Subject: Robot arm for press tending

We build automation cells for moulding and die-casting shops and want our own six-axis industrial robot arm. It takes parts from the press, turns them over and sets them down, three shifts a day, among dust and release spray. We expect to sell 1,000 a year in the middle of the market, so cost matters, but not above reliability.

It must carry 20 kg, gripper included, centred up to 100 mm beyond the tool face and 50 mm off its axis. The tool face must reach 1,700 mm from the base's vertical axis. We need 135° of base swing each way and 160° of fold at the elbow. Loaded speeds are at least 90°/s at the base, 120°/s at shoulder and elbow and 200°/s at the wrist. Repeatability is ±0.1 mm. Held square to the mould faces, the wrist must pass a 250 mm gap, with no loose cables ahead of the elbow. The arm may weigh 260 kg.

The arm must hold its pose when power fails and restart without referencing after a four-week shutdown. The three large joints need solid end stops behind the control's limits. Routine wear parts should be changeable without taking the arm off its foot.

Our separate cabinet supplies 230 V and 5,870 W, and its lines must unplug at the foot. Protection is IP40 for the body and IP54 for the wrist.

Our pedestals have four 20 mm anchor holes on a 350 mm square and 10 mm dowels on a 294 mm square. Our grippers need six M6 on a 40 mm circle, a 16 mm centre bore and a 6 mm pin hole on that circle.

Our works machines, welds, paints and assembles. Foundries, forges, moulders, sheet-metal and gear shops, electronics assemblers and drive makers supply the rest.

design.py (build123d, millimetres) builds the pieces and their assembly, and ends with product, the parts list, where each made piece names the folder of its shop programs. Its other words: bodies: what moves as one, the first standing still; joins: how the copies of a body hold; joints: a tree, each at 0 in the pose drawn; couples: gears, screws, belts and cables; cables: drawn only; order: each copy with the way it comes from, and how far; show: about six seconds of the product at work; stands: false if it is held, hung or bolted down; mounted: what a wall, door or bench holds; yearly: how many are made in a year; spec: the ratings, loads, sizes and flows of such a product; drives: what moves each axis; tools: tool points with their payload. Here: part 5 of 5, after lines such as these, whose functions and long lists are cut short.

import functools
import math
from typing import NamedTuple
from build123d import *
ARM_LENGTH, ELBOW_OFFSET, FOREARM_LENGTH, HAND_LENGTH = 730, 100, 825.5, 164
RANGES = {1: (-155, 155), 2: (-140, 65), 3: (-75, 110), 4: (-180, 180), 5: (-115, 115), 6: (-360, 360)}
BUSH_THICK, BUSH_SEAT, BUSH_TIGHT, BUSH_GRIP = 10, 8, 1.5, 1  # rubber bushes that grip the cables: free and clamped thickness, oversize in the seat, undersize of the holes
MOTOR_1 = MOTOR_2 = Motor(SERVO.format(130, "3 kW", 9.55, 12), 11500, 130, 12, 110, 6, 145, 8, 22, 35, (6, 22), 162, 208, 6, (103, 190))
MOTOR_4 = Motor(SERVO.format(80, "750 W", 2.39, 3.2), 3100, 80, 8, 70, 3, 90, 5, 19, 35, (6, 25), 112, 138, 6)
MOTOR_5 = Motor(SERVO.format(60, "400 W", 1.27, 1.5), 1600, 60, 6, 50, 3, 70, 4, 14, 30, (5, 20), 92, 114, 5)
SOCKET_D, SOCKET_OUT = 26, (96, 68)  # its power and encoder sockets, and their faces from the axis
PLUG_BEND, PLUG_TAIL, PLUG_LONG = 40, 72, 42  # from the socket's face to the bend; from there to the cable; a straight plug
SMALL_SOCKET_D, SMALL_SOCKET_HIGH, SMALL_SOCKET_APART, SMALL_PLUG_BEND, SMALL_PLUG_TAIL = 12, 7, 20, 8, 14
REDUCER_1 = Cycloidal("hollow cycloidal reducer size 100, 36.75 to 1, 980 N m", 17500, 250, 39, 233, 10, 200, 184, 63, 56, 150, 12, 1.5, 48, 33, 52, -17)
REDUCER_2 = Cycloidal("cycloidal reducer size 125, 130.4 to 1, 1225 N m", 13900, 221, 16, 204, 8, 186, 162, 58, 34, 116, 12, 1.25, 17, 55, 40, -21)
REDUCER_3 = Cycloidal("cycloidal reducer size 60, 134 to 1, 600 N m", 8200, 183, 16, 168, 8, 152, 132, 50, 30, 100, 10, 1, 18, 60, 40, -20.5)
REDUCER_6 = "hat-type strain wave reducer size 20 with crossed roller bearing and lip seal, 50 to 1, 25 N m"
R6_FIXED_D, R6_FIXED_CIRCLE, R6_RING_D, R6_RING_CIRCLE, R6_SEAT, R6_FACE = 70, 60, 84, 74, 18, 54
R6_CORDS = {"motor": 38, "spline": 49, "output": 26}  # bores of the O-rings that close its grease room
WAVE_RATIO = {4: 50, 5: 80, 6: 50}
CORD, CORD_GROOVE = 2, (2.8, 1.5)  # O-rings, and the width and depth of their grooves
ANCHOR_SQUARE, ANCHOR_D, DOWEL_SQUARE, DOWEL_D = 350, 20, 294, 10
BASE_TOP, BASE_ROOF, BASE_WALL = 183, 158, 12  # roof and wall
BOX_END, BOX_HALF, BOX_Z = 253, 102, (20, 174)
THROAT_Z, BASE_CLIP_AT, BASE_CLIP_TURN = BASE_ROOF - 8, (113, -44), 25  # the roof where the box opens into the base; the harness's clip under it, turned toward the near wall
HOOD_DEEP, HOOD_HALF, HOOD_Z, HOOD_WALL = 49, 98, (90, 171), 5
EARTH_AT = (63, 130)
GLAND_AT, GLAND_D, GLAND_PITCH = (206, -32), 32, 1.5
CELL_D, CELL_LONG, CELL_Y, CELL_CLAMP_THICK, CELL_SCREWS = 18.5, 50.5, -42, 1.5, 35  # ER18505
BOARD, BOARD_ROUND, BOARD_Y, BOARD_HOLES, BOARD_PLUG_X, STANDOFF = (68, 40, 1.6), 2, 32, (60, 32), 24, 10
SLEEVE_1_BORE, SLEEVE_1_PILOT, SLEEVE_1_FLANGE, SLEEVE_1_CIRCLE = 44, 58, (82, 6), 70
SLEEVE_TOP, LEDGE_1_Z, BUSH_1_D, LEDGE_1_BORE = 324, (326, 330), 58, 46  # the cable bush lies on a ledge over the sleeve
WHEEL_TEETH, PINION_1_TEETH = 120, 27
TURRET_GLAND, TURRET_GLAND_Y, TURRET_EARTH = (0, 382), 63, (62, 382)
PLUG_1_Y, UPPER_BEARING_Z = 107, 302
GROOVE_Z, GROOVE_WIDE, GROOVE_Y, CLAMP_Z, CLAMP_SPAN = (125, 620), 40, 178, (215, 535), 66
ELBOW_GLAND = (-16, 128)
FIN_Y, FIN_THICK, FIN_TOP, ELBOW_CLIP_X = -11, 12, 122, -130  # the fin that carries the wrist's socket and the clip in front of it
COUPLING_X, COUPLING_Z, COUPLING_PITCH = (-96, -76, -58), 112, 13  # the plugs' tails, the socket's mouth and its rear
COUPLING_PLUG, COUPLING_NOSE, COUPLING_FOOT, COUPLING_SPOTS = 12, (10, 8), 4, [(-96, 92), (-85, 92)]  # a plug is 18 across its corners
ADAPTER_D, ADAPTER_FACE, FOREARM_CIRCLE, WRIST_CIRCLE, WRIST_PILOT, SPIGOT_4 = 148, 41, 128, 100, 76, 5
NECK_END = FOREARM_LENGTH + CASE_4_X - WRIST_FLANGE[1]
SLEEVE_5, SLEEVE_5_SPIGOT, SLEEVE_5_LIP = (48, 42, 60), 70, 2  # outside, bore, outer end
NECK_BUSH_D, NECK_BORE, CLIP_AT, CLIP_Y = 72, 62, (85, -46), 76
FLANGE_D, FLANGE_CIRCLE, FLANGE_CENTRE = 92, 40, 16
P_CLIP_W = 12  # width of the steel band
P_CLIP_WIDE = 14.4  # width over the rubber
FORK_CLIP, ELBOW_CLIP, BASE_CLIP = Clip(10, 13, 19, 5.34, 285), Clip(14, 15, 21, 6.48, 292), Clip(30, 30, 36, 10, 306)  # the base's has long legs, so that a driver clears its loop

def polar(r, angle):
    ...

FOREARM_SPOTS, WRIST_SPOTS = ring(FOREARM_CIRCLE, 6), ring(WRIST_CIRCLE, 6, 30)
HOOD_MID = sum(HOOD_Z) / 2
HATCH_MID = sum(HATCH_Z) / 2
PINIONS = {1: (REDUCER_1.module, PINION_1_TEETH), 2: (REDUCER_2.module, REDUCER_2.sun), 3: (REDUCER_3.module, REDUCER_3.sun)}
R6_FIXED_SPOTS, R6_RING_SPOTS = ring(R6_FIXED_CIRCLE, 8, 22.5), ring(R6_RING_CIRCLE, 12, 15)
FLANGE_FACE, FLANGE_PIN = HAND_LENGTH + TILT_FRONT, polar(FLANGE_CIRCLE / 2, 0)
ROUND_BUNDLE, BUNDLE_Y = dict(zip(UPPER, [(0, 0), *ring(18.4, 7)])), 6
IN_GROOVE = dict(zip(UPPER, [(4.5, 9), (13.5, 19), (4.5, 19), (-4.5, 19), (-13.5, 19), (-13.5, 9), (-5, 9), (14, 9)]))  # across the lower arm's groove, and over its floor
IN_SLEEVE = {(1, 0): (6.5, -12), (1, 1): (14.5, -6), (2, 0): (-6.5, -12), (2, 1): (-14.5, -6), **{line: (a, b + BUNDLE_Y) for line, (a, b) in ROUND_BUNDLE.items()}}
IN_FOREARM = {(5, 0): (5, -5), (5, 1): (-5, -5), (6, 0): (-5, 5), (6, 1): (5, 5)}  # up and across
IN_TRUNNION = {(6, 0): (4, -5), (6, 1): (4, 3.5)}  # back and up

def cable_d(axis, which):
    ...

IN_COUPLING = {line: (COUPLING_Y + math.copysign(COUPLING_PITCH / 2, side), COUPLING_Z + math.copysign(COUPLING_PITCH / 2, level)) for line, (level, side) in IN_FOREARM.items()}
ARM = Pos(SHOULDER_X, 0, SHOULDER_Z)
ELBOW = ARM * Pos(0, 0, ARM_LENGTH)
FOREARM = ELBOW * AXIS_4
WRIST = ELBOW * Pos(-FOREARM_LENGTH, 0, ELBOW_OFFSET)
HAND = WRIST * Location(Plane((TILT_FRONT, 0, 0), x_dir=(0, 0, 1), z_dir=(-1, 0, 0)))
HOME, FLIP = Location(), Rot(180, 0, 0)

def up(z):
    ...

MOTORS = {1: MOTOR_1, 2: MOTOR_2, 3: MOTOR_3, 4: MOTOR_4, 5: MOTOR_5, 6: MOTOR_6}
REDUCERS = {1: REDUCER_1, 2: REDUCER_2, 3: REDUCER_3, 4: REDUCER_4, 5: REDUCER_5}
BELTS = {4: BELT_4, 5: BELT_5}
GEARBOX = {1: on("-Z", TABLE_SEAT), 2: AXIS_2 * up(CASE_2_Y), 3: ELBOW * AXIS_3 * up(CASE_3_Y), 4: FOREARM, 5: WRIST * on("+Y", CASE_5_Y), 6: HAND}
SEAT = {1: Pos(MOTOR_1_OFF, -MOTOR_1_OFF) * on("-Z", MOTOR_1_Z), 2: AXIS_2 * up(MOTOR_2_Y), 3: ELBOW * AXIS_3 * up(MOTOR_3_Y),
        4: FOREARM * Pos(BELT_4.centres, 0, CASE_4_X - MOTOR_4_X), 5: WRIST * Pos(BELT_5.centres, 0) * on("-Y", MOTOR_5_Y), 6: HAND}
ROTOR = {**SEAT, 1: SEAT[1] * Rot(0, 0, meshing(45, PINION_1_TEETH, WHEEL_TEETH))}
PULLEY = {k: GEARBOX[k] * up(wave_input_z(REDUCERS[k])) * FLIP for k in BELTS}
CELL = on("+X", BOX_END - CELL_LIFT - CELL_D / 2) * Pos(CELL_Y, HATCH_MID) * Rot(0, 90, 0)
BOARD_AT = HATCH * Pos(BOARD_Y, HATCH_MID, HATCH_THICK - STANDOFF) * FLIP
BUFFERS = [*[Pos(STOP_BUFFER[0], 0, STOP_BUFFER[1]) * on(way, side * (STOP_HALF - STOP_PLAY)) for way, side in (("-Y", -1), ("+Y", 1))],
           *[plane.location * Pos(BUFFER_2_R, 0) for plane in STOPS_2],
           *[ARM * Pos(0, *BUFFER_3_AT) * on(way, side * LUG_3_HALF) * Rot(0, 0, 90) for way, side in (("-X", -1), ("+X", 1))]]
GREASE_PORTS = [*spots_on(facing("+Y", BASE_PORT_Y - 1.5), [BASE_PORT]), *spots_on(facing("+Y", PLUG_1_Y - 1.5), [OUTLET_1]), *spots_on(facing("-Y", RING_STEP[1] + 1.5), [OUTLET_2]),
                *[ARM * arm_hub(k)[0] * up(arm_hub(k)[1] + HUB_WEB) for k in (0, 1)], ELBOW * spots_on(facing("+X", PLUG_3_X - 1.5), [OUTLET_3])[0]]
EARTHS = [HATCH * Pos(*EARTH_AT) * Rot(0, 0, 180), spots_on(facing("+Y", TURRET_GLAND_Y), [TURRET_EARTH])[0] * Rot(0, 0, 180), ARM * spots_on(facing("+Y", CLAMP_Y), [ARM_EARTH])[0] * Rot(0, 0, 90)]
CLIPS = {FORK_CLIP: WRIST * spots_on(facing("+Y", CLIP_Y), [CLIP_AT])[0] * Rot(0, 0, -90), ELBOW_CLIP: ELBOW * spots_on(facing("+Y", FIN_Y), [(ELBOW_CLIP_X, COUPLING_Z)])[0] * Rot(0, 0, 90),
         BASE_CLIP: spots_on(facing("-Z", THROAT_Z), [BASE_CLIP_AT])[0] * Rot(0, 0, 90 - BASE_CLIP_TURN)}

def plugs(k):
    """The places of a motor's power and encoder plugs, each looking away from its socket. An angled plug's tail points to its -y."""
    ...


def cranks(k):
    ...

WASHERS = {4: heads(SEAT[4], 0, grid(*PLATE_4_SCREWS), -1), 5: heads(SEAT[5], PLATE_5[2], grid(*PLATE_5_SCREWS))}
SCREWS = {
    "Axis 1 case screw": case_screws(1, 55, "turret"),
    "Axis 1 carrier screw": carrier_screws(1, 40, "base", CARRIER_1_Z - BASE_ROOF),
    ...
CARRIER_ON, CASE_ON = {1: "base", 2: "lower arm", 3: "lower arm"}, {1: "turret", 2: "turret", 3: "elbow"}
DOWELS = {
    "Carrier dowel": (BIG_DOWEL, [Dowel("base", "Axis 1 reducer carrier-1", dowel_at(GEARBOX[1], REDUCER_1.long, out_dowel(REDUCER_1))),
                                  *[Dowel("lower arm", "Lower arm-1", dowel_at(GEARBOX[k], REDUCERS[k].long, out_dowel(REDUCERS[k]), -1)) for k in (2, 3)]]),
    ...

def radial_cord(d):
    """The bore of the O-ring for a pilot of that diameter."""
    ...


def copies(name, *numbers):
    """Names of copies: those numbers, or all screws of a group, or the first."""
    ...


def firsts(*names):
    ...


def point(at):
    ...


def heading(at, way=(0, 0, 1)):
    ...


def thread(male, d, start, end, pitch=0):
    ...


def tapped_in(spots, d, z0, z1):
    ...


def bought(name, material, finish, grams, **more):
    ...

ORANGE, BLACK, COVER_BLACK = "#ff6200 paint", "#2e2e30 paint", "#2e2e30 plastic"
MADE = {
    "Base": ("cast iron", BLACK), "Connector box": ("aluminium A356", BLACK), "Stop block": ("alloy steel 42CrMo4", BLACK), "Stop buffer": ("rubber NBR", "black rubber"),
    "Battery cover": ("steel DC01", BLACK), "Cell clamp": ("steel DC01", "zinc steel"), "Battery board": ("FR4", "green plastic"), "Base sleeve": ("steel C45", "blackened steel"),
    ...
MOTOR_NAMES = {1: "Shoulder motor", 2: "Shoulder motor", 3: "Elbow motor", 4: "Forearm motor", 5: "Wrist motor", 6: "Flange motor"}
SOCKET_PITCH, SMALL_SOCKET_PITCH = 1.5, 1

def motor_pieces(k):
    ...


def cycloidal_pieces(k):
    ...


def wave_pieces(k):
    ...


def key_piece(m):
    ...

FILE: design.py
def clip_pieces(name, clip, grams):
    sold = f"P-clip {clip.d} mm, band {P_CLIP_W} wide, rubber-lined steel, M5"
    return {f"{name} band": bought(sold, "zinc steel", "zinc steel", grams[0]), f"{name} liner": bought(sold, "rubber", "black rubber", grams[1], flexible=True)}


BALL_BEARING = "thin section bearing 6812-2RS C3, 60 x 78 x 10, radial, sealed and greased, 11.4 kN"
COUPLING = "rectangular connector, a socket block and four keyed plugs with latches and crimp contacts: two of 6 poles 630 V 8 A, two of 6 signal poles with shield"
GLAND_THREAD = [thread(True, GLAND_D, (0, 0, 0), (0, 0, -10), GLAND_PITCH)]
PLUG_THREAD = [thread(False, SOCKET_D, (0, 0, -10), (0, 0, 0), SOCKET_PITCH)]
PIECES = {
    **{name: {"folder": name.lower().replace(" ", "_"), "material": material, "finish": finish} for name, (material, finish) in MADE.items()},
    **{name: entry for k in MOTORS for name, entry in motor_pieces(k).items()},
    **{name: entry for k in PINIONS for name, entry in cycloidal_pieces(k).items()},
    **{name: entry for k in BELTS for name, entry in wave_pieces(k).items()},
    "Axis 1 reducer centre bearing": bought(REDUCER_1.name, "bearing steel", "ground steel", 103),
    "Axis 6 reducer circular spline": bought(REDUCER_6, "steel", "steel", 340, threads=tapped_in(R6_FIXED_SPOTS, 4, R6_SEAT, R6_SEAT + 8)),
    "Axis 6 reducer flexspline": bought(REDUCER_6, "steel", "ground steel", 620, threads=tapped_in(R6_RING_SPOTS, 4, R6_FACE, R6_FACE - 9)),
    "Axis 6 reducer wave generator": bought(REDUCER_6, "steel", "ground steel", 130),
    "Pinion key": key_piece(MOTOR_1), "Forearm motor key": key_piece(MOTOR_4), "Wrist motor key": key_piece(MOTOR_5),
    "Angled plug": bought("keyed round screw plug for servo motors, angled, 4 poles 630 V 30 A and 4 signal poles", "aluminium", BLACK, 110, threads=PLUG_THREAD),
    "Straight plug": bought("keyed round screw plug for servo motors, straight, 4 poles 630 V 30 A and 4 signal poles", "aluminium", BLACK, 70, threads=PLUG_THREAD),
    "Small plug": bought("keyed round screw plug M12, angled, 6 poles 630 V 8 A", "PA6", "black plastic", 12, threads=[thread(False, SMALL_SOCKET_D, (0, 0, -6), (0, 0, 0), SMALL_SOCKET_PITCH)]),
    "Motor O-ring": {"bought": f"ORING {radial_cord(MOTOR_1.pilot)}x{CORD}"}, "Sleeve O-ring": {"bought": f"ORING {radial_cord(SLEEVE_1_PILOT)}x{CORD}"},
    "Sleeve lip seal": bought("rotary shaft seal 50 x 72 x 8, type A, nbr", "rubber NBR", "black rubber", 37),
    "Bearing outer ring": bought(BALL_BEARING, "bearing steel", "ground steel", 48.6), "Bearing inner ring": bought(BALL_BEARING, "bearing steel", "ground steel", 42.7),
    "Bearing balls": bought(BALL_BEARING, "steel balls in a brass cage", "brass", 11.9), "Bearing seal": bought(BALL_BEARING, "rubber NBR", "black rubber", 1.5),
    "Pulley set screw, thread lock": {"bought": "ISO4026 M5x6"}, "Plate washer": {"bought": "ISO7089 M5"}, "Clip washer": {"bought": "ISO7089 M5"}, "Board standoff": {"bought": f"STANDOFF M3x{STANDOFF}"},
    **{name: {"bought": f"ISO2338 {d}x{long}"} for name, ((d, long), _) in DOWELS.items()}, **{f"Axis 6 {place} O-ring": {"bought": f"ORING {bore}x{CORD}"} for place, bore in R6_CORDS.items()},
    "Forearm washer": bought("small washer M8 to ISO 7092, 8.4 x 15 x 1.6, hardened to 300 HV", "steel", "blackened steel", 1.5),
    "Wrist washer": bought("small washer M6 to ISO 7092, 6.4 x 11 x 1.6, hardened to 300 HV", "steel", "blackened steel", 0.8),
    "Wrist socket": bought(COUPLING, "PA6", "black plastic", 20), "Wrist plug": bought(COUPLING, "PA6", "black plastic", 5),
    **clip_pieces("Cable clip", FORK_CLIP, (5.4, 1.1)), **clip_pieces("Elbow clip", ELBOW_CLIP, (6.3, 1.5)), **clip_pieces("Base clip", BASE_CLIP, (11.5, 3.1)),
    "Grease plug": bought("screw plug DIN908 M10x1, steel, hexagon socket 5", "steel", ORANGE, 8, threads=[thread(True, 10, (0, 0, 0), (0, 0, -8), 1)]),
    "Sealing ring": bought("flat sealing ring DIN 7603 10 x 13.5 x 1, copper, for M10", "copper, annealed", "copper", 0.55),
    "Spare gland": bought("cable gland M32x1.5 with blanking insert, for the user's lines", "PA6", "#58585a plastic", 30, threads=GLAND_THREAD),
    "Harness gland": bought("brass cable gland M32x1.5 with enlarged body, spanner 40, and a slit insert for eight cables of 6, 7 and 9 mm", "brass", "nickel-plated", 130, threads=GLAND_THREAD),
    "Cell pad": bought("self-adhesive EPDM foam tape 15 x 5", "foam", "black rubber", 0.3),
    "Cable tie": bought("nylon cable tie, 7.6 wide, closed round the harness", "PA6", "black plastic", 2.5), "Clamp nut": {"bought": "CLINCH M3"},
    "Earth washer": bought("spring lock washer M6, DIN 127 B, 6.1 x 11.8 x 1.6", "zinc steel", "zinc steel", 0.9),
    "Main connector": bought("heavy-duty connector, bulkhead housing size 24B, keyed, with grip frame and six modules of crimp contacts: 12 of 40 A, 8 of 16 A, 12 of 10 A and 25 of 4 A", "aluminium", BLACK, 380),
    "Cell": bought("primary lithium thionyl chloride cell ER18505, 3.6 V 4 Ah, with leads and plug", "steel", "purple plastic", 30),
    "Earth lug": bought("ring terminal M6 for 2.5 to 4 mm2", "copper", "tin", 1.2),
    **{name: {"bought": f"{s.standard} M{s.size}x{s.long}", "finish": "zinc steel" if name == "Axis 1 case screw" else "blackened steel"} for name, s in SCREWS.items()}}


def motor_part(k, part):
    return f"{MOTOR_NAMES[k]} {part}-{2 if k == 2 else 1}"


def motor_fixed(k):
    return [motor_part(k, part) for part in ("case", "stator", "brake", "encoder")] + copies(f"{MOTOR_NAMES[k]} bearing", *((3, 4) if k == 2 else (1, 2)))


def case_parts(k):
    return [*firsts(f"Axis {k} reducer case", f"Axis {k} reducer lip seal"), *copies(f"Axis {k} reducer main bearing", 1, 2)]


def carrier_parts(k):
    return [f"Axis {k} reducer carrier-1", *copies(f"Axis {k} reducer disc", 1, 2), *(["Axis 1 reducer centre bearing-1"] if k == 1 else [])]


def crank_gears(k):
    return copies(f"Axis {k} reducer crank gear", 1, 2, 3)


KEYS = dict(zip(MOTORS, [*copies("Pinion key", 1, 2, 3), "Forearm motor key-1", *copies("Wrist motor key", 1, 2)]))
PLUGS = {1: copies("Angled plug", 1, 2), 2: copies("Angled plug", 3, 4), 3: copies("Straight plug", 1, 2), **{k: copies("Small plug", 2 * k - 7, 2 * k - 6) for k in (4, 5, 6)}}
STATOR_ON = {1: "turret", 2: "turret", 3: "elbow", 4: "elbow", 5: "forearm", 6: "tilt body"}
LINKS = ["base", "turret", "lower arm", "elbow", "forearm", "tilt body", "flange"]


def buffer_parts(*numbers):
    return copies("Stop buffer", *numbers) + copies("Buffer plate", *numbers)


def plug_parts(*numbers):
    return copies("Grease plug", *numbers) + copies("Sealing ring", *numbers)


def earth_parts(n):
    return [f"Earth lug-{n}", f"Earth washer-{n}"]


FOREARM_WASHERS, WRIST_WASHERS, CLIP_PARTS = copies("Forearm washer", *range(1, 7)), copies("Wrist washer", *range(1, 7)), firsts("Cable clip band", "Cable clip liner")
ELBOW_CLIP_PARTS, WRIST_PLUG_PARTS = firsts("Elbow clip band", "Elbow clip liner"), copies("Wrist plug", 1, 2, 3, 4)
PINS = {f"{name}-{n}": pin for name, (_, pins) in DOWELS.items() for n, pin in enumerate(pins, 1)}

BODIES = {
    "base": firsts("Base"),
    "turret": [*firsts("Turret", "Sleeve lip seal", "Bearing outer ring", "Bearing balls", "Axis 1 case O-ring", "Axis 2 case O-ring", "Harness gland", "Turret bush", "Turret retainer"), *earth_parts(2), *case_parts(1), *case_parts(2), *copies("Motor O-ring", 1, 2),
               *copies("Bearing seal", 1, 2), *plug_parts(2, 3), *buffer_parts(3, 4)],
    "lower arm": [*firsts("Lower arm", "Axis 2 carrier O-ring", "Axis 3 carrier O-ring"), *carrier_parts(2), *carrier_parts(3), *copies("Hub cover", 1, 2), *copies("Harness clamp", 1, 2),
                  *copies("Harness pad", 1, 2), *earth_parts(3), *plug_parts(4, 5), *buffer_parts(5, 6)],
    "elbow": [*firsts("Elbow housing", "Elbow dome", "Elbow lid", "Axis 3 case O-ring", "Axis 4 reducer housing", "Axis 4 motor plate", "Axis 4 belt", "Belt cover", "Wrist socket"), *case_parts(3), "Motor O-ring-3",
              *WRIST_PLUG_PARTS, *ELBOW_CLIP_PARTS, "Clip washer-2", "Harness gland-2", *plug_parts(6), *copies("Plate washer", 1, 2, 3, 4)],
    "forearm": [*firsts("Forearm", "Forearm adapter", "Forearm sleeve", "Axis 4 reducer output", "Wrist fork", "Trunnion", "Axis 5 reducer housing", "Axis 5 motor plate", "Axis 5 belt"), "Bearing inner ring-2",
                *copies("Wrist cover", 1, 2), *copies("Wrist gasket", 1, 2), *copies("Plate washer", 5, 6, 7, 8), *FOREARM_WASHERS, *WRIST_WASHERS, *CLIP_PARTS, *firsts("Clip washer", "Neck bush")],
    "tilt body": [*firsts("Tilt body", "Axis 5 reducer output", "Nose plate", "Axis 6 reducer circular spline", "Axis 6 motor O-ring", "Axis 6 spline O-ring", "Wrist sleeve", "Wrist bush", "Wrist retainer"),
                  "Bearing outer ring-2", "Bearing balls-2", *copies("Bearing seal", 3, 4)],
    "flange": firsts("Tool flange", "Axis 6 reducer flexspline", "Axis 6 output O-ring"),
    "centre gear": firsts("Centre gear", "Bearing inner ring"),
    **{f"rotor {k}": [f"Axis {k} pinion-1"] for k in PINIONS}, **{f"rotor {k}": [f"Axis {k} motor pulley-1", f"Pulley set screw, thread lock-{k - 3}"] for k in BELTS}, "rotor 6": ["Axis 6 reducer wave generator-1"],
    **{f"input {k}": firsts(f"Axis {k} reducer input shaft", f"Axis {k} pulley") for k in BELTS},
    **{f"crank {k}{letter}": [name] for k in PINIONS for letter, name in zip("abc", crank_gears(k))}}
for k in MOTORS:
    BODIES[STATOR_ON[k]] += motor_fixed(k) + PLUGS[k]
    BODIES[f"rotor {k}"] += [motor_part(k, "rotor"), KEYS[k]]
for name, group in SCREWS.items():
    BODIES[group.body] += copies(name)
for name, pin in PINS.items():
    BODIES[pin.body].append(name)

X, Y, Z = [1, 0, 0], [0, 1, 0], [0, 0, 1]
AXES = {1: Z, 2: Y, 3: Y, 4: X, 5: Y, 6: X}
CENTRES = {1: HOME, 2: GEARBOX[2], 3: GEARBOX[3], 4: FOREARM, 5: WRIST, 6: HAND}


def hinge(name, parent, at, k):
    return {"name": name, "type": "hinge", "on": parent, "moves": name, "at": point(at), "axis": AXES[k]}


JOINTS = [*[{**hinge(f"axis {k}", LINKS[k - 1], CENTRES[k], k), "moves": LINKS[k], "range": list(RANGES[k])} for k in AXES],
          *[hinge(f"rotor {k}", STATOR_ON[k], SEAT[k], k) for k in MOTORS], hinge("centre gear", "turret", up(UPPER_BEARING_Z), 1),
          *[hinge(f"input {k}", STATOR_ON[k], PULLEY[k], k) for k in BELTS],
          *[hinge(f"crank {k}{letter}", CARRIER_ON[k], at, k) for k in PINIONS for letter, at in zip("abc", cranks(k))]]

# Turns for one turn of each axis. A crank turns once for each pin of the case; the elbow carries its reducer's case, so axis 3 counts the other way.
CRANK_RATIO = {1: REDUCER_1.pins, 2: -REDUCER_2.pins, 3: REDUCER_3.pins}
SUN_RATIO = {k: -math.copysign(1 + REDUCERS[k].pins * REDUCERS[k].planet / REDUCERS[k].sun, CRANK_RATIO[k]) for k in PINIONS}
COUPLES = [*[{"follows": f"crank {k}{letter}", "drive": f"axis {k}", "ratio": CRANK_RATIO[k], "between": [name, f"Axis {k} reducer {'carrier' if k == 2 else 'case'}-1"], "unit": True} for k in PINIONS for letter, name in zip("abc", crank_gears(k))],
           {"follows": "centre gear", "drive": "axis 1", "ratio": SUN_RATIO[1], "between": ["Centre gear-1", crank_gears(1)[0]], "planet": True},
           {"follows": "rotor 1", "drive": "centre gear", "ratio": -WHEEL_TEETH / PINION_1_TEETH, "between": firsts("Axis 1 pinion", "Centre gear")},
           *[{"follows": f"rotor {k}", "drive": f"axis {k}", "ratio": SUN_RATIO[k], "between": [f"Axis {k} pinion-1", crank_gears(k)[0]], "planet": True} for k in (2, 3)],
           *[{"follows": f"input {k}", "drive": f"axis {k}", "ratio": -WAVE_RATIO[k], "between": firsts(f"Axis {k} reducer input shaft", f"Axis {k} reducer output"), "unit": True} for k in BELTS],
           *[{"follows": f"rotor {k}", "drive": f"input {k}", "between": firsts(f"Axis {k} motor pulley", f"Axis {k} pulley"), "belt": f"Axis {k} belt-1"} for k in BELTS],
           {"follows": "rotor 6", "drive": "axis 6", "ratio": -WAVE_RATIO[6], "between": firsts("Axis 6 reducer wave generator", "Axis 6 reducer flexspline"), "unit": True}]
# Axes 1, 4 and 5 are rated by their reducers, the others by their motors. At full speed the motors of axes 2, 4, 5 and 6 run 2, 1, 1 and 4 % over their rated speed.
# With the hand level, axis 5 holds 20 kg within its rating as far as 130 beyond the flange; at 100 it bears 56 N m.
RATINGS = {1: (980, 2450, 110.2), 2: (1040, 2600, 140.5), 3: (540, 1500, 133.9), 4: (76, 200, 272.7), 5: (63, 137, 240), 6: (22, 56, 375)}  # N m rated and peak, degrees a second


def back(way):
    return [-v for v in way]


def put(names, way, travel):
    return {"put": [names] if isinstance(names, str) else names, "from": way, "travel": travel}


def screw_in(name, *numbers):
    group = SCREWS[name]
    return put(copies(name, *numbers), heading(group.places[numbers[0] - 1 if numbers else 0]), group.long + 5)


def built(name, first, *steps):
    return {"group": name, "steps": [{"put": [first] if isinstance(first, str) else first}, *steps]}


def pinned(*hosts):
    """Presses the dowels into those copies."""
    return [put(name, heading(pin.at), 15) for name, pin in PINS.items() if pin.pressed_in in hosts]


def earthed(n, screw):
    return [*[put(name, heading(EARTHS[n - 1]), 10) for name in earth_parts(n)], screw_in(screw)]


def motor_group(k, *steps):
    return built(f"motor {k}", [*motor_fixed(k), motor_part(k, "rotor")], put(KEYS[k], heading(ROTOR[k], X), 10), *steps)


def plug_in(k):
    return put(PLUGS[k], heading(plugs(k)[0]), 12)


def geared_motor(k):
    shaft = heading(SEAT[k])
    return [motor_group(k, put(f"Motor O-ring-{k}", shaft, 45), put(f"Axis {k} pinion-1", shaft, 40), screw_in(f"Pinion {k} screw, thread lock")), put(f"@motor {k}", back(shaft), 190), screw_in(f"Motor {k} screw"), plug_in(k)]


def cycloidal(k):
    output, parts = heading(GEARBOX[k]), case_parts(k) + carrier_parts(k) + crank_gears(k)
    return [built(f"reducer {k}", parts, *pinned(*parts), put(f"Axis {k} case O-ring-1", back(output), 25)), put(f"@reducer {k}", output, 70), screw_in(f"Axis {k} case screw"),
            put(f"Axis {k} carrier O-ring-1", output, 10)]


def strain_wave(k, way):
    parts = firsts(*[f"Axis {k} reducer {part}" for part in ("housing", "output", "input shaft")])
    return [built(f"reducer {k}", parts, *pinned(*parts), put(f"Axis {k} pulley-1", heading(PULLEY[k]), 10), screw_in(f"Axis {k} pulley screw, thread lock")),
            put(f"@reducer {k}", way, 70), screw_in(f"Axis {k} reducer screw")]


def belted_motor(k, path):
    """The endless belt is hung on the motor's pulley just before the motor goes home, slipped over the reducer's, which has no flange, and tensioned by the slots of the
    motor plate while a span is plucked. On axis 4 a hand does that through the hole under the belt cover. "wound" stands for it"""
    shaft = heading(SEAT[k])
    return [motor_group(k, put(f"Axis {k} motor plate-1", shaft, 40), screw_in(f"Motor {k} screw"), put(f"Axis {k} motor pulley-1", shaft, 35), put(f"Pulley set screw, thread lock-{k - 3}", heading(SEAT[k], X), 10), plug_in(k)),
            {"put": [f"@motor {k}"], "path": path}, {"put": [f"Axis {k} belt-1"], "in_place": "wound"}, put(copies("Plate washer", *range(4 * k - 15, 4 * k - 11)), heading(WASHERS[k][0]), 10), screw_in(f"Axis {k} plate screw")]


def bearing(n):
    return [f"Bearing {part}-{n}" for part in ("outer ring", "inner ring", "balls")] + copies("Bearing seal", 2 * n - 1, 2 * n)


def buffer(n):
    """Buffers come in pairs, one pair for each of the axes 1 to 3."""
    k, second, way = (n + 1) // 2, 2 * (1 - n % 2), heading(BUFFERS[n - 1])
    return [built(f"buffer {n}", f"Buffer plate-{n}", put(f"Stop buffer-{n}", way, 5)), put(f"@buffer {n}", way, 15), screw_in(f"Axis {k} buffer screw", second + 1, second + 2)]


def plugged(*numbers):
    return [put(f"{part}-{n}", heading(GREASE_PORTS[n - 1]), 12) for n in numbers for part in ("Sealing ring", "Grease plug")]

def threaded(plug, spot):
    """A plug of the wrist's harness comes down the forearm and through its sleeve."""
    y, z = spot
    return {"put": [plug], "path": [[COUPLING_X[0] - COUPLING_X[1] - COUPLING_NOSE[1] - 2, 0, 0], [-30, -y, ELBOW_OFFSET - z], [NECK_END - FOREARM_LENGTH + 100, 0, 0]]}


REDUCER_6_PARTS = firsts(*[f"Axis 6 reducer {part}" for part in ("circular spline", "flexspline", "wave generator")])
# The nose plate, the lid and the belt cover go on with liquid flange sealant.
# The dowel in the tilt body's side would not pass the cheek: it is pressed once the body lies in the fork, against an anvil through the trunnion's bore.
ORDER = [
    {"put": ["Base-1"]}, put("Stop block-1", back(X), 45), screw_in("Stop block screw"), *buffer(1), *buffer(2), put("Spare gland-1", Z, 15),
    built("turret", "Turret-1", *buffer(3), *buffer(4), put("Sleeve lip seal-1", back(Z), 90), built("centre gear", "Centre gear-1", put(bearing(1), Z, 12)), put("@centre gear", back(Z), 80),
          put("Harness gland-1", Y, 15), *cycloidal(1)),
    put("@turret", Z, 90), screw_in("Axis 1 carrier screw"),
    built("sleeve", "Base sleeve-1", put("Sleeve O-ring-1", Z, 175)), put("@sleeve", back(Z), 340), screw_in("Base sleeve screw"),
    put("Turret bush-1", Z, 30), put("Turret retainer-1", Z, 20), screw_in("Turret retainer screw"),
    *cycloidal(2), *geared_motor(2), *geared_motor(1), *plugged(1, 2, 3),
    built("lower arm", "Lower arm-1", *pinned("Lower arm-1"), *buffer(5), *buffer(6)), put("@lower arm", Y, 60), screw_in("Axis 2 carrier screw"),
    built("elbow", "Elbow housing-1", *cycloidal(3), *geared_motor(3), *plugged(6), put("Harness gland-2", Y, 15), *strain_wave(4, back(X)),
          *belted_motor(4, [[0, 0, -3], [45, 0, 0], [0, 0, -5], [190, 0, 0]]), {"put": ["Wrist socket-1"], "path": [[-28, 2, 8], [0, 100, 0]]}, screw_in("Wrist socket screw")),
    put("@elbow", back(Y), 80), screw_in("Axis 3 carrier screw"), *plugged(4, 5),
    built("adapter", "Forearm adapter-1", *pinned("Forearm adapter-1")), put("@adapter", back(X), 20), screw_in("Adapter screw"), put("Forearm sleeve-1", back(X), 105), screw_in("Forearm sleeve screw"),
    put("Forearm-1", back(X), 50), put(FOREARM_WASHERS, back(X), 40), screw_in("Forearm screw"),
    built("wrist", "Wrist fork-1", *pinned("Wrist fork-1"), built("tilt body", "Tilt body-1", put(copies("Nose dowel", 1, 2), back(X), 15)), put("@tilt body", back(X), 150),
          put("Wave dowel-4", back(Y), 65), *strain_wave(5, back(Y)), screw_in("Tilt body screw"),
          put("Wrist sleeve-1", Y, 55), put(bearing(2), Y, 50), put("Trunnion-1", Y, 50), screw_in("Trunnion screw"), *belted_motor(5, [[0, -170, 0]]),
          built("hand", "Nose plate-1", built("reducer 6", REDUCER_6_PARTS, *pinned(*REDUCER_6_PARTS), put("Axis 6 spline O-ring-1", X, 15)), put("@reducer 6", back(X), 20), screw_in("Axis 6 reducer screw"),
                put("Axis 6 motor O-ring-1", X, 10), motor_group(6), put("@motor 6", X, 40), screw_in("Motor 6 screw"), screw_in("Wave generator screw, thread lock"), plug_in(6)),
          put("@hand", back(X), 130), screw_in("Nose plate screw"), put("Axis 6 output O-ring-1", back(X), 10), put("Tool flange-1", back(X), 40), screw_in("Flange screw"),
          put("Wrist bush-1", Y, 35), put("Wrist retainer-1", Y, 30), screw_in("Wrist retainer screw"), put(CLIP_PARTS, Y, 10), put("Clip washer-1", Y, 10), screw_in("Clip screw"), put("Neck bush-1", X, 20)),
    *[threaded(name, spot) for name, spot in zip(WRIST_PLUG_PARTS, IN_COUPLING.values())], put("@wrist", back(X), 20),
    *[{"put": [name], "path": [[35, 0, 0], [0, round(y, 2), round(z, 2)]]} for names in (WRIST_WASHERS, copies("Wrist screw")) for name, (z, y) in zip(names, WRIST_SPOTS)],
    put(ELBOW_CLIP_PARTS, Y, 90), put("Clip washer-2", Y, 90), screw_in("Elbow clip screw"),
    *earthed(1, "Earth screw"), *earthed(2, "Turret earth screw"), *earthed(3, "Arm earth screw"),
    built("connector", "Connector box-1", put("Main connector-1", X, 40), screw_in("Connector screw"), {"put": ["Cable tie-1"], "in_place": "tied"}), put("@connector", X, 20), screw_in("Connector box screw"),
    built("battery", "Battery cover-1", put(copies("Board standoff", 1, 2, 3, 4), X, 12), put("Battery board-1", back(X), 10), screw_in("Board screw"), put("Cell pad-1", back(X), 10), put("Cell-1", back(X), 10),
          built("cell clamp", "Cell clamp-1", put(copies("Clamp nut", 1, 2), back(X), 5)), put("@cell clamp", back(X), 25), screw_in("Cell clamp screw")),
    put("@battery", X, 30), screw_in("Battery cover screw"),
    put(firsts("Base clip band", "Base clip liner"), back(Z), 160), put("Clip washer-3", back(Z), 160), screw_in("Base clip screw"), put("Bottom cover-1", back(Z), 15), screw_in("Bottom cover screw"),
    put(copies("Harness pad", 1, 2), Y, 40), put(copies("Harness clamp", 1, 2), Y, 15),
    screw_in("Harness clamp screw"), put(copies("Hub cover", 1, 2), Y, 15), screw_in("Hub cover screw"), put("Elbow lid-1", X, 10), screw_in("Lid screw"), put("Belt cover-1", Y, 10), screw_in("Belt cover screw"),
    put("Elbow dome-1", back(Y), 120), *[screw_in("Dome screw", n) for n in (1, 2, 3)],
    *[step for n, way in ((1, back(Y)), (2, Y)) for step in (put(f"Wrist gasket-{n}", way, 25), put(f"Wrist cover-{n}", way, 25), screw_in("Wrist cover screw", *range(6 * n - 5, 6 * n + 1)))]]

# Supply, all from the cabinet, which is not drawn, through the main connector:
#   motor phases: six servo amplifiers, 230 V, limited to the reducers' peak torques: 27 and 35 A on axes 1 and 2 (2.5 mm2), 21 A on axis 3 (1.5 mm2),
#     each for a second or two; 7.5, 4 and 4 A on axes 4 to 6 (0.75 mm2). Axes 1 to 4 take the contacts of 40 A, axes 5 and 6 those of 16 A
#   brakes: 24 V, 1 A each at most, from the amplifiers' brake outputs, on a pair in each power cable
#   encoders: 5 V, 0.15 A each, and a data pair to each amplifier, in a shielded cable
#   encoder memory: 3.6 V, 0.6 mA while the cabinet is off, from the cell over the battery board to a pair in each encoder cable, spliced behind the connector.
#     The cell lasts 6,600 such hours and is changed yearly
#   earth: from the main connector to the earth screw, and to each motor, and so its casting, in its power cable. A strap of 4 mm2 bonds the lower arm to the turret
# The stop buttons and the fence open the cabinet's two contactors and the 24 V rail, which cuts the drives and closes the brakes.
# The main harness is threaded from the motors and the wrist's socket to the base, contacts first, and these are then clipped into the connector.
# The turret's retainer stays slack for that, and is then screwed down on its ears. Once the connector box is on, the spiral is laid untwisted through the open bottom,
# with axis 1 at zero, and the base's clip is closed on a wrap of tape that marks its place on the harness.
# The wrist has a finished harness of its own, with a slim plug on each cable. To change the belt of axis 4 or to take the forearm off, the clip in the elbow is opened
# and the plugs are drawn through the forearm's sleeve one after the other.
# All are robot cables for 360 degrees of twist a metre. Axis 1 winds and unwinds a spiral in the base like a clock spring; each cable has 1000 or more between the base's clip
# and the turret bush, and is not tied to the others there. From the clip to the connector they lie still. Axis 4 twists the wrist's four over the 540
# between the clip in the elbow and the neck bush, which includes a loose coil in the forearm; the plugs lie behind the clip and take none of it. Axis 5 only winds and unwinds
# a loop of 300 in the far cheek, between the clip and the wrist bush; that loop is also the slack to draw the hand out and reach its plugs.
BEND, LOOP_Y, WEAR_SLEEVE, WEAR_SLEEVE_1 = 3.5, 228, 28, 40  # bends in diameters
COIL_Z, COIL_R, COIL_TURNS, GATHERED = (45, 335), 22, 2.5, 0.65  # the coil in the forearm; how far the elbow's clip draws the four together
# The spiral falls from the base's clip, goes round on the bottom cover and rises into the sleeve: radius, angle and height of its middle
SPIRAL = [(98, -75, 115), (106, -135, 68), (103, -195, 35), (100, -255, 31), (106, -315, 31), (118, -375, 31), (95, -420, 37), (58, -460, 66), (22, -495, 105)]
SPIRAL_TOP, SPIRAL_SECTIONS, SPIRAL_GATHERED = 165, 28, 0.8  # where it stands upright on the axis; how far the clip draws the twelve together


def laid(d, body, *corners):
    """Points along straight runs through the corners, with round bends between them."""
    points = [Vector(c) for c in corners]
    ways = [(b - a).normalized() for a, b in zip(points, points[1:])]
    through = [(points[0], ways[0])]
    for corner, before, after in zip(points[1:], ways, ways[1:]):
        half = math.radians(before.get_angle(after)) / 2
        reach, mean = BEND * d * math.tan(half), (before + after).normalized()
        through += [(corner - before * reach, before), *([(corner + (after - before).normalized() * BEND * d * (1 / math.cos(half) - 1), mean)] if half > 0.5 else []), (corner + after * reach, after)] if half > 0.1 else [(corner, mean)]
    return [[body, [round(v, 2) for v in p], [round(v, 4) for v in way]] for p, way in [*through, (points[-1], ways[-1])]]


def within(frame, *points):
    return [(frame * Pos(p)).position for p in points]


def plug_end(k, which):
    end = (0, 0, PLUG_LONG) if k == 3 else (0, -PLUG_TAIL, PLUG_BEND) if k < 3 else (0, -SMALL_PLUG_TAIL, SMALL_PLUG_BEND)
    return within(plugs(k)[which], end)[0]


def coupling_end(k, which, x):
    return within(ELBOW, (x, *IN_COUPLING[k, which]))[0]


@functools.cache
def spiral_sections():
    """Planes across the spiral, from the clip to the sleeve. Each is carried on from the next without a twist."""
    mouth = CLIPS[BASE_CLIP] * Pos(0, P_CLIP_WIDE / 2, BASE_CLIP.axis)
    points = [mouth.position, *[Vector(*polar(r, angle), z) for r, angle, z in SPIRAL], Vector(0, 0, SPIRAL_TOP)]
    middle = Edge.make_spline(points, [Vector(heading(mouth, Y)), Vector(Z)], scale=False)
    sections = [Plane.XY.offset(SPIRAL_TOP)]
    for t in (n / SPIRAL_SECTIONS for n in reversed(range(SPIRAL_SECTIONS))):
        way, across = middle % t, sections[0].x_dir
        sections.insert(0, Plane(middle @ t, x_dir=across - way * across.dot(way), z_dir=way))
    return sections


def spiral(x, y):
    """Points along the spiral for the cable that lies at x, y in the sleeve. Over the first quarter the bundle spreads from the clip's size."""
    sections, spread = spiral_sections(), lambda n: 1 - (1 - SPIRAL_GATHERED) * math.cos(math.pi / 2 * min(4 * n / SPIRAL_SECTIONS, 1)) ** 2
    return [["base", [round(v, 2) for v in at.from_local_coords(Vector(x, y) * spread(n))], [round(v, 4) for v in at.z_dir]] for n, at in enumerate(sections)]


def lead_in(d, x, y):
    """Points from the main connector, behind which the tie flattens the bundle, into the base's clip."""
    mouth = spiral_sections()[0]
    offset = mouth.x_dir * x + mouth.y_dir * y
    (_, side, level), end = offset.rotate(Axis.Z, -BASE_CLIP_TURN), mouth.origin + offset * SPIRAL_GATHERED
    corner = end - mouth.z_dir * (mouth.origin.Y / mouth.z_dir.Y)
    return laid(d, "base", (BOX_END + HOOD_DEEP - 12, side + 1.5, HOOD_MID - 1 + level * 0.65), corner, end - mouth.z_dir * P_CLIP_WIDE)


def motor_cable(k, which):
    """From the main connector to its motor, or to the wrist's socket."""
    d, (x, y), end, window = cable_d(k, which), IN_SLEEVE[k, which], plug_end(k, which), TURRET_GLAND[1]
    through = lead_in(d, x, y) + spiral(x, y)
    if k < 3:
        corners = [(end.X + (48, 40)[which], end.Y, end.Z)] if k == 2 else [(end.X, end.Y + BEND * d + 1, z) for z in (min(window, end.Z - 2 * BEND * d - 1), end.Z)]
        return through + laid(d, "turret", (x, y, LEDGE_1_Z[1]), (x, y, window), *corners, end)
    (a, b), (u, v), (gx, gz) = ROUND_BUNDLE[k, which], IN_GROOVE[k, which], ELBOW_GLAND
    through += laid(d, "turret", (x, y, LEDGE_1_Z[1]), (x, y, window - b), (x, 150, window - b))
    through += laid(d, "lower arm", *within(ARM, (a, LOOP_Y + b, 0), (a, LOOP_Y + b, 85), (u, GROOVE_Y + v, CLAMP_Z[0] - 35), (u, GROOVE_Y + v, CLAMP_Z[1] + 35), (a, LOOP_Y + b, ARM_LENGTH - 75), (a, LOOP_Y + b, ARM_LENGTH)))
    gland_at = lambda y, drop=0: within(ELBOW, (gx + a, y, gz + b - drop))[0]
    if k == 3:  # under the way of motor 4, and behind the fin
        corner, behind = within(plugs(3)[which], (0, 0, PLUG_LONG + (33, 40)[which]))[0], FIN_Y - FIN_THICK - 10
        return through + laid(d, "elbow", gland_at(165), gland_at(80), gland_at(55), gland_at(behind, 10), (corner.X, behind, corner.Z), corner, end)
    if k == 4:
        return through + laid(d, "elbow", gland_at(165), gland_at(80), gland_at(52), (end.X, end.Y, gland_at(0).Z), end)
    end = coupling_end(k, which, COUPLING_X[2])
    return through + laid(d, "elbow", gland_at(165), gland_at(80), gland_at(56), (gland_at(0).X, end.Y, end.Z), end)


def coil(level, side):
    """Points along the slack in the forearm, which leaves the axis and comes back to it."""
    def at(t):
        x, y = polar(COIL_R * (1 - math.cos(math.pi * t) ** 4), 360 * COIL_TURNS * t)
        return within(FOREARM, (level + x, side + y, COIL_Z[0] + t * (COIL_Z[1] - COIL_Z[0])))[0]
    count = round(8 * COIL_TURNS)
    return [["forearm", [round(v, 2) for v in at(t)], [round(v, 4) for v in (at(t + 0.001) - at(t - 0.001)).normalized()]] for t in (k / count for k in range(count + 1))]


def wrist_cable(k, which):
    """From the wrist's plug to its motor."""
    d, (level, side), end = cable_d(k, which), IN_FOREARM[k, which], plug_end(k, which)
    clipped = [(ELBOW_CLIP_X + x, FIN_Y + ELBOW_CLIP.axis + GATHERED * side, COUPLING_Z + GATHERED * level) for x in (12, -13)]
    through = laid(d, "elbow", *[coupling_end(k, which, COUPLING_X[0] - x) for x in (0, 6)], *within(ELBOW, *clipped, *[(x, side, ELBOW_OFFSET + level) for x in (-168, -176)]))
    through += coil(level, side)
    neck = within(WRIST, (NECK_END - SPIGOT_4, side, level), ((222, 214)[k - 5], side, level))
    if k == 5:
        return through + laid(d, "forearm", *neck, end + Vector(14, 0, 0), end)
    (x, z), y, r = IN_TRUNNION[k, which], CLIP_Y + FORK_CLIP.axis + cable_d(k, 1 - which) / 2 * (1, -1)[which], -CLIP_AT[1]
    through += laid(d, "forearm", *neck, *within(WRIST, (200, y, level), (125, y, -r), (-r, y, -r), (-r, y, 0)))
    return through + laid(d, "tilt body", *within(WRIST, (-r, y, 15), (-r, y, r), (x, y, r), (x, y, z), (x, SLEEVE_5[2] - BUSH_SEAT, z))) + laid(d, "tilt body", end + Vector(0, 2, 0), end)


def wire(d, finish, *corners):
    return {"d": d, "finish": finish, "through": laid(d, "base", *corners)}


def earth_strap(d):
    beside, (gx, gz) = (WEAR_SLEEVE + d) / 2 + 1, TURRET_GLAND
    through = laid(d, "turret", *within(EARTHS[1], (16, 0, 2.5), (33, 0, 2.5), (33, 0, 45)), (gx + beside, 135, gz), (gx + beside, 150, gz))
    return {"d": d, "finish": "green plastic", "through": through + laid(d, "lower arm", *within(ARM, (beside, LOOP_Y, 0), (beside, LOOP_Y, 85)), *within(EARTHS[2], (34, 0, 2.5), (16, 0, 2.5)))}


def wear_sleeves():
    """Braided polyamide, taped to the bundle, over both free loops, and greased over the spiral in the base and its whole run through the steel sleeve of axis 1."""
    (tx, tz), (ex, ez) = TURRET_GLAND, ELBOW_GLAND
    lower = laid(WEAR_SLEEVE, "turret", (tx, 96, tz), (tx, 150, tz)) + laid(WEAR_SLEEVE, "lower arm", *within(ARM, (0, LOOP_Y, 0), (0, LOOP_Y, 75)))
    upper = laid(WEAR_SLEEVE, "lower arm", *within(ARM, (0, LOOP_Y, ARM_LENGTH - 65), (0, LOOP_Y, ARM_LENGTH))) + laid(WEAR_SLEEVE, "elbow", *within(ELBOW, (ex, 165, ez), (ex, 106, ez)))
    upright = spiral(0, 0)[1:] + laid(WEAR_SLEEVE_1, "base", (0, 0, BASE_TOP), (0, 0, LEDGE_1_Z[0]))
    return [{"d": d, "finish": "black plastic", "through": through} for d, through in ((WEAR_SLEEVE, lower), (WEAR_SLEEVE, upper), (WEAR_SLEEVE_1, upright))]


PLUG_TOP = BOARD_AT.position.X - BOARD[2] - 6
CABLES = [*[{"d": cable_d(k, which), "finish": "black rubber", "through": motor_cable(k, which)} for k in MOTORS for which in (0, 1)],
          *[{"d": cable_d(*line), "finish": "black rubber", "through": wrist_cable(*line)} for line in IN_FOREARM],
          wire(4, "grey plastic", (PLUG_TOP, 56, HATCH_MID), (215, 56, HATCH_MID), (215, 34, 120), (BOX_END + HOOD_DEEP - 12, 34, 120)),
          wire(1.5, "red plastic", within(CELL, (0, 0, CELL_LONG / 2))[0], (CELL.position.X, -8, HATCH_MID), (226, -8, HATCH_MID), (226, 8, HATCH_MID + 1), (PLUG_TOP, 8, HATCH_MID + 1)),
          wire(1.5, "black plastic", within(CELL, (0, 0, -CELL_LONG / 2))[0], (CELL.position.X, -73, HATCH_MID), (222, -73, HATCH_MID), (222, 8, HATCH_MID - 1), (PLUG_TOP, 8, HATCH_MID - 1)),
          wire(3, "green plastic", (BOX_END + HOOD_DEEP - 12, 29, EARTH_AT[1]), *within(EARTHS[0], (EARTH_AT[0] - 29, 0, 2.5), (16, 0, 2.5))), earth_strap(4), *wear_sleeves()]


def pose(seconds, *angles):
    return {"move": {f"axis {k}": a for k, a in zip(AXES, angles)}, "seconds": seconds}


product = {
    "name": "Six-axis industrial robot arm, 20 kg",
    "yearly": 1000,
    "pieces": PIECES,
    "bodies": BODIES,
    "joins": [*[[KEYS[k], motor_part(k, "rotor"), "press"] for k in MOTORS], *[[name, "Battery cover-1", "press"] for name in copies("Board standoff", 1, 2, 3, 4)],
              *[[name, pin.pressed_in, "press"] for name, pin in PINS.items()], ["Wrist sleeve-1", "Tilt body-1", "press"],
              ["Turret bush-1", "Turret-1", "press"], ["Neck bush-1", "Wrist fork-1", "press"], ["Wrist bush-1", "Wrist sleeve-1", "press"], ["Sleeve lip seal-1", "Turret-1", "press"], ["Bearing inner ring-1", "Centre gear-1", "press"],
              ["Bearing outer ring-2", "Tilt body-1", "press"], *[[name, "Cell clamp-1", "press"] for name in copies("Clamp nut", 1, 2)], *[[*buffer_parts(n), "overmould"] for n in range(1, 7)],
              ["Cell pad-1", "Battery cover-1", "glue"],
              *[[f"Bearing seal-{n}", f"Bearing outer ring-{(n + 1) // 2}", "press"] for n in (1, 2, 3, 4)]],
    "joints": JOINTS,
    "couples": COUPLES,
    "drives": [{"joint": f"axis {k}", "by": [motor_part(k, "stator"), motor_part(k, "rotor")], "rated": rated, "peak": peak, "speed": speed, "brake": True} for k, (rated, peak, speed) in RATINGS.items()],
    "tools": [{"on": "Tool flange-1", "at": point(HAND * up(FLANGE_FACE)), "payload_kg": 20}],
    "cables": CABLES,
    "order": ORDER,
    "show": [pose(1.2, -60, -45, 20, 0, -40, 0), pose(0.8, -60, 5, 10, 0, -70, 90), pose(1.8, 100, 0, 15, 95, 50, -90), pose(1.1, 100, -50, -5, 0, -35, 180), pose(1.3, 0, 0, 0, 0, 0, 0)],
    "stands": False,
    "mounted": ["Base-1"],
    "spec": {"grams": 230000, "volts": 230, "watts": 5870, "ip": 40, "mates": [["Base-1", f"holes {ANCHOR_SQUARE}"], ["Tool flange-1", f"PCD {FLANGE_CIRCLE}"]]},
}
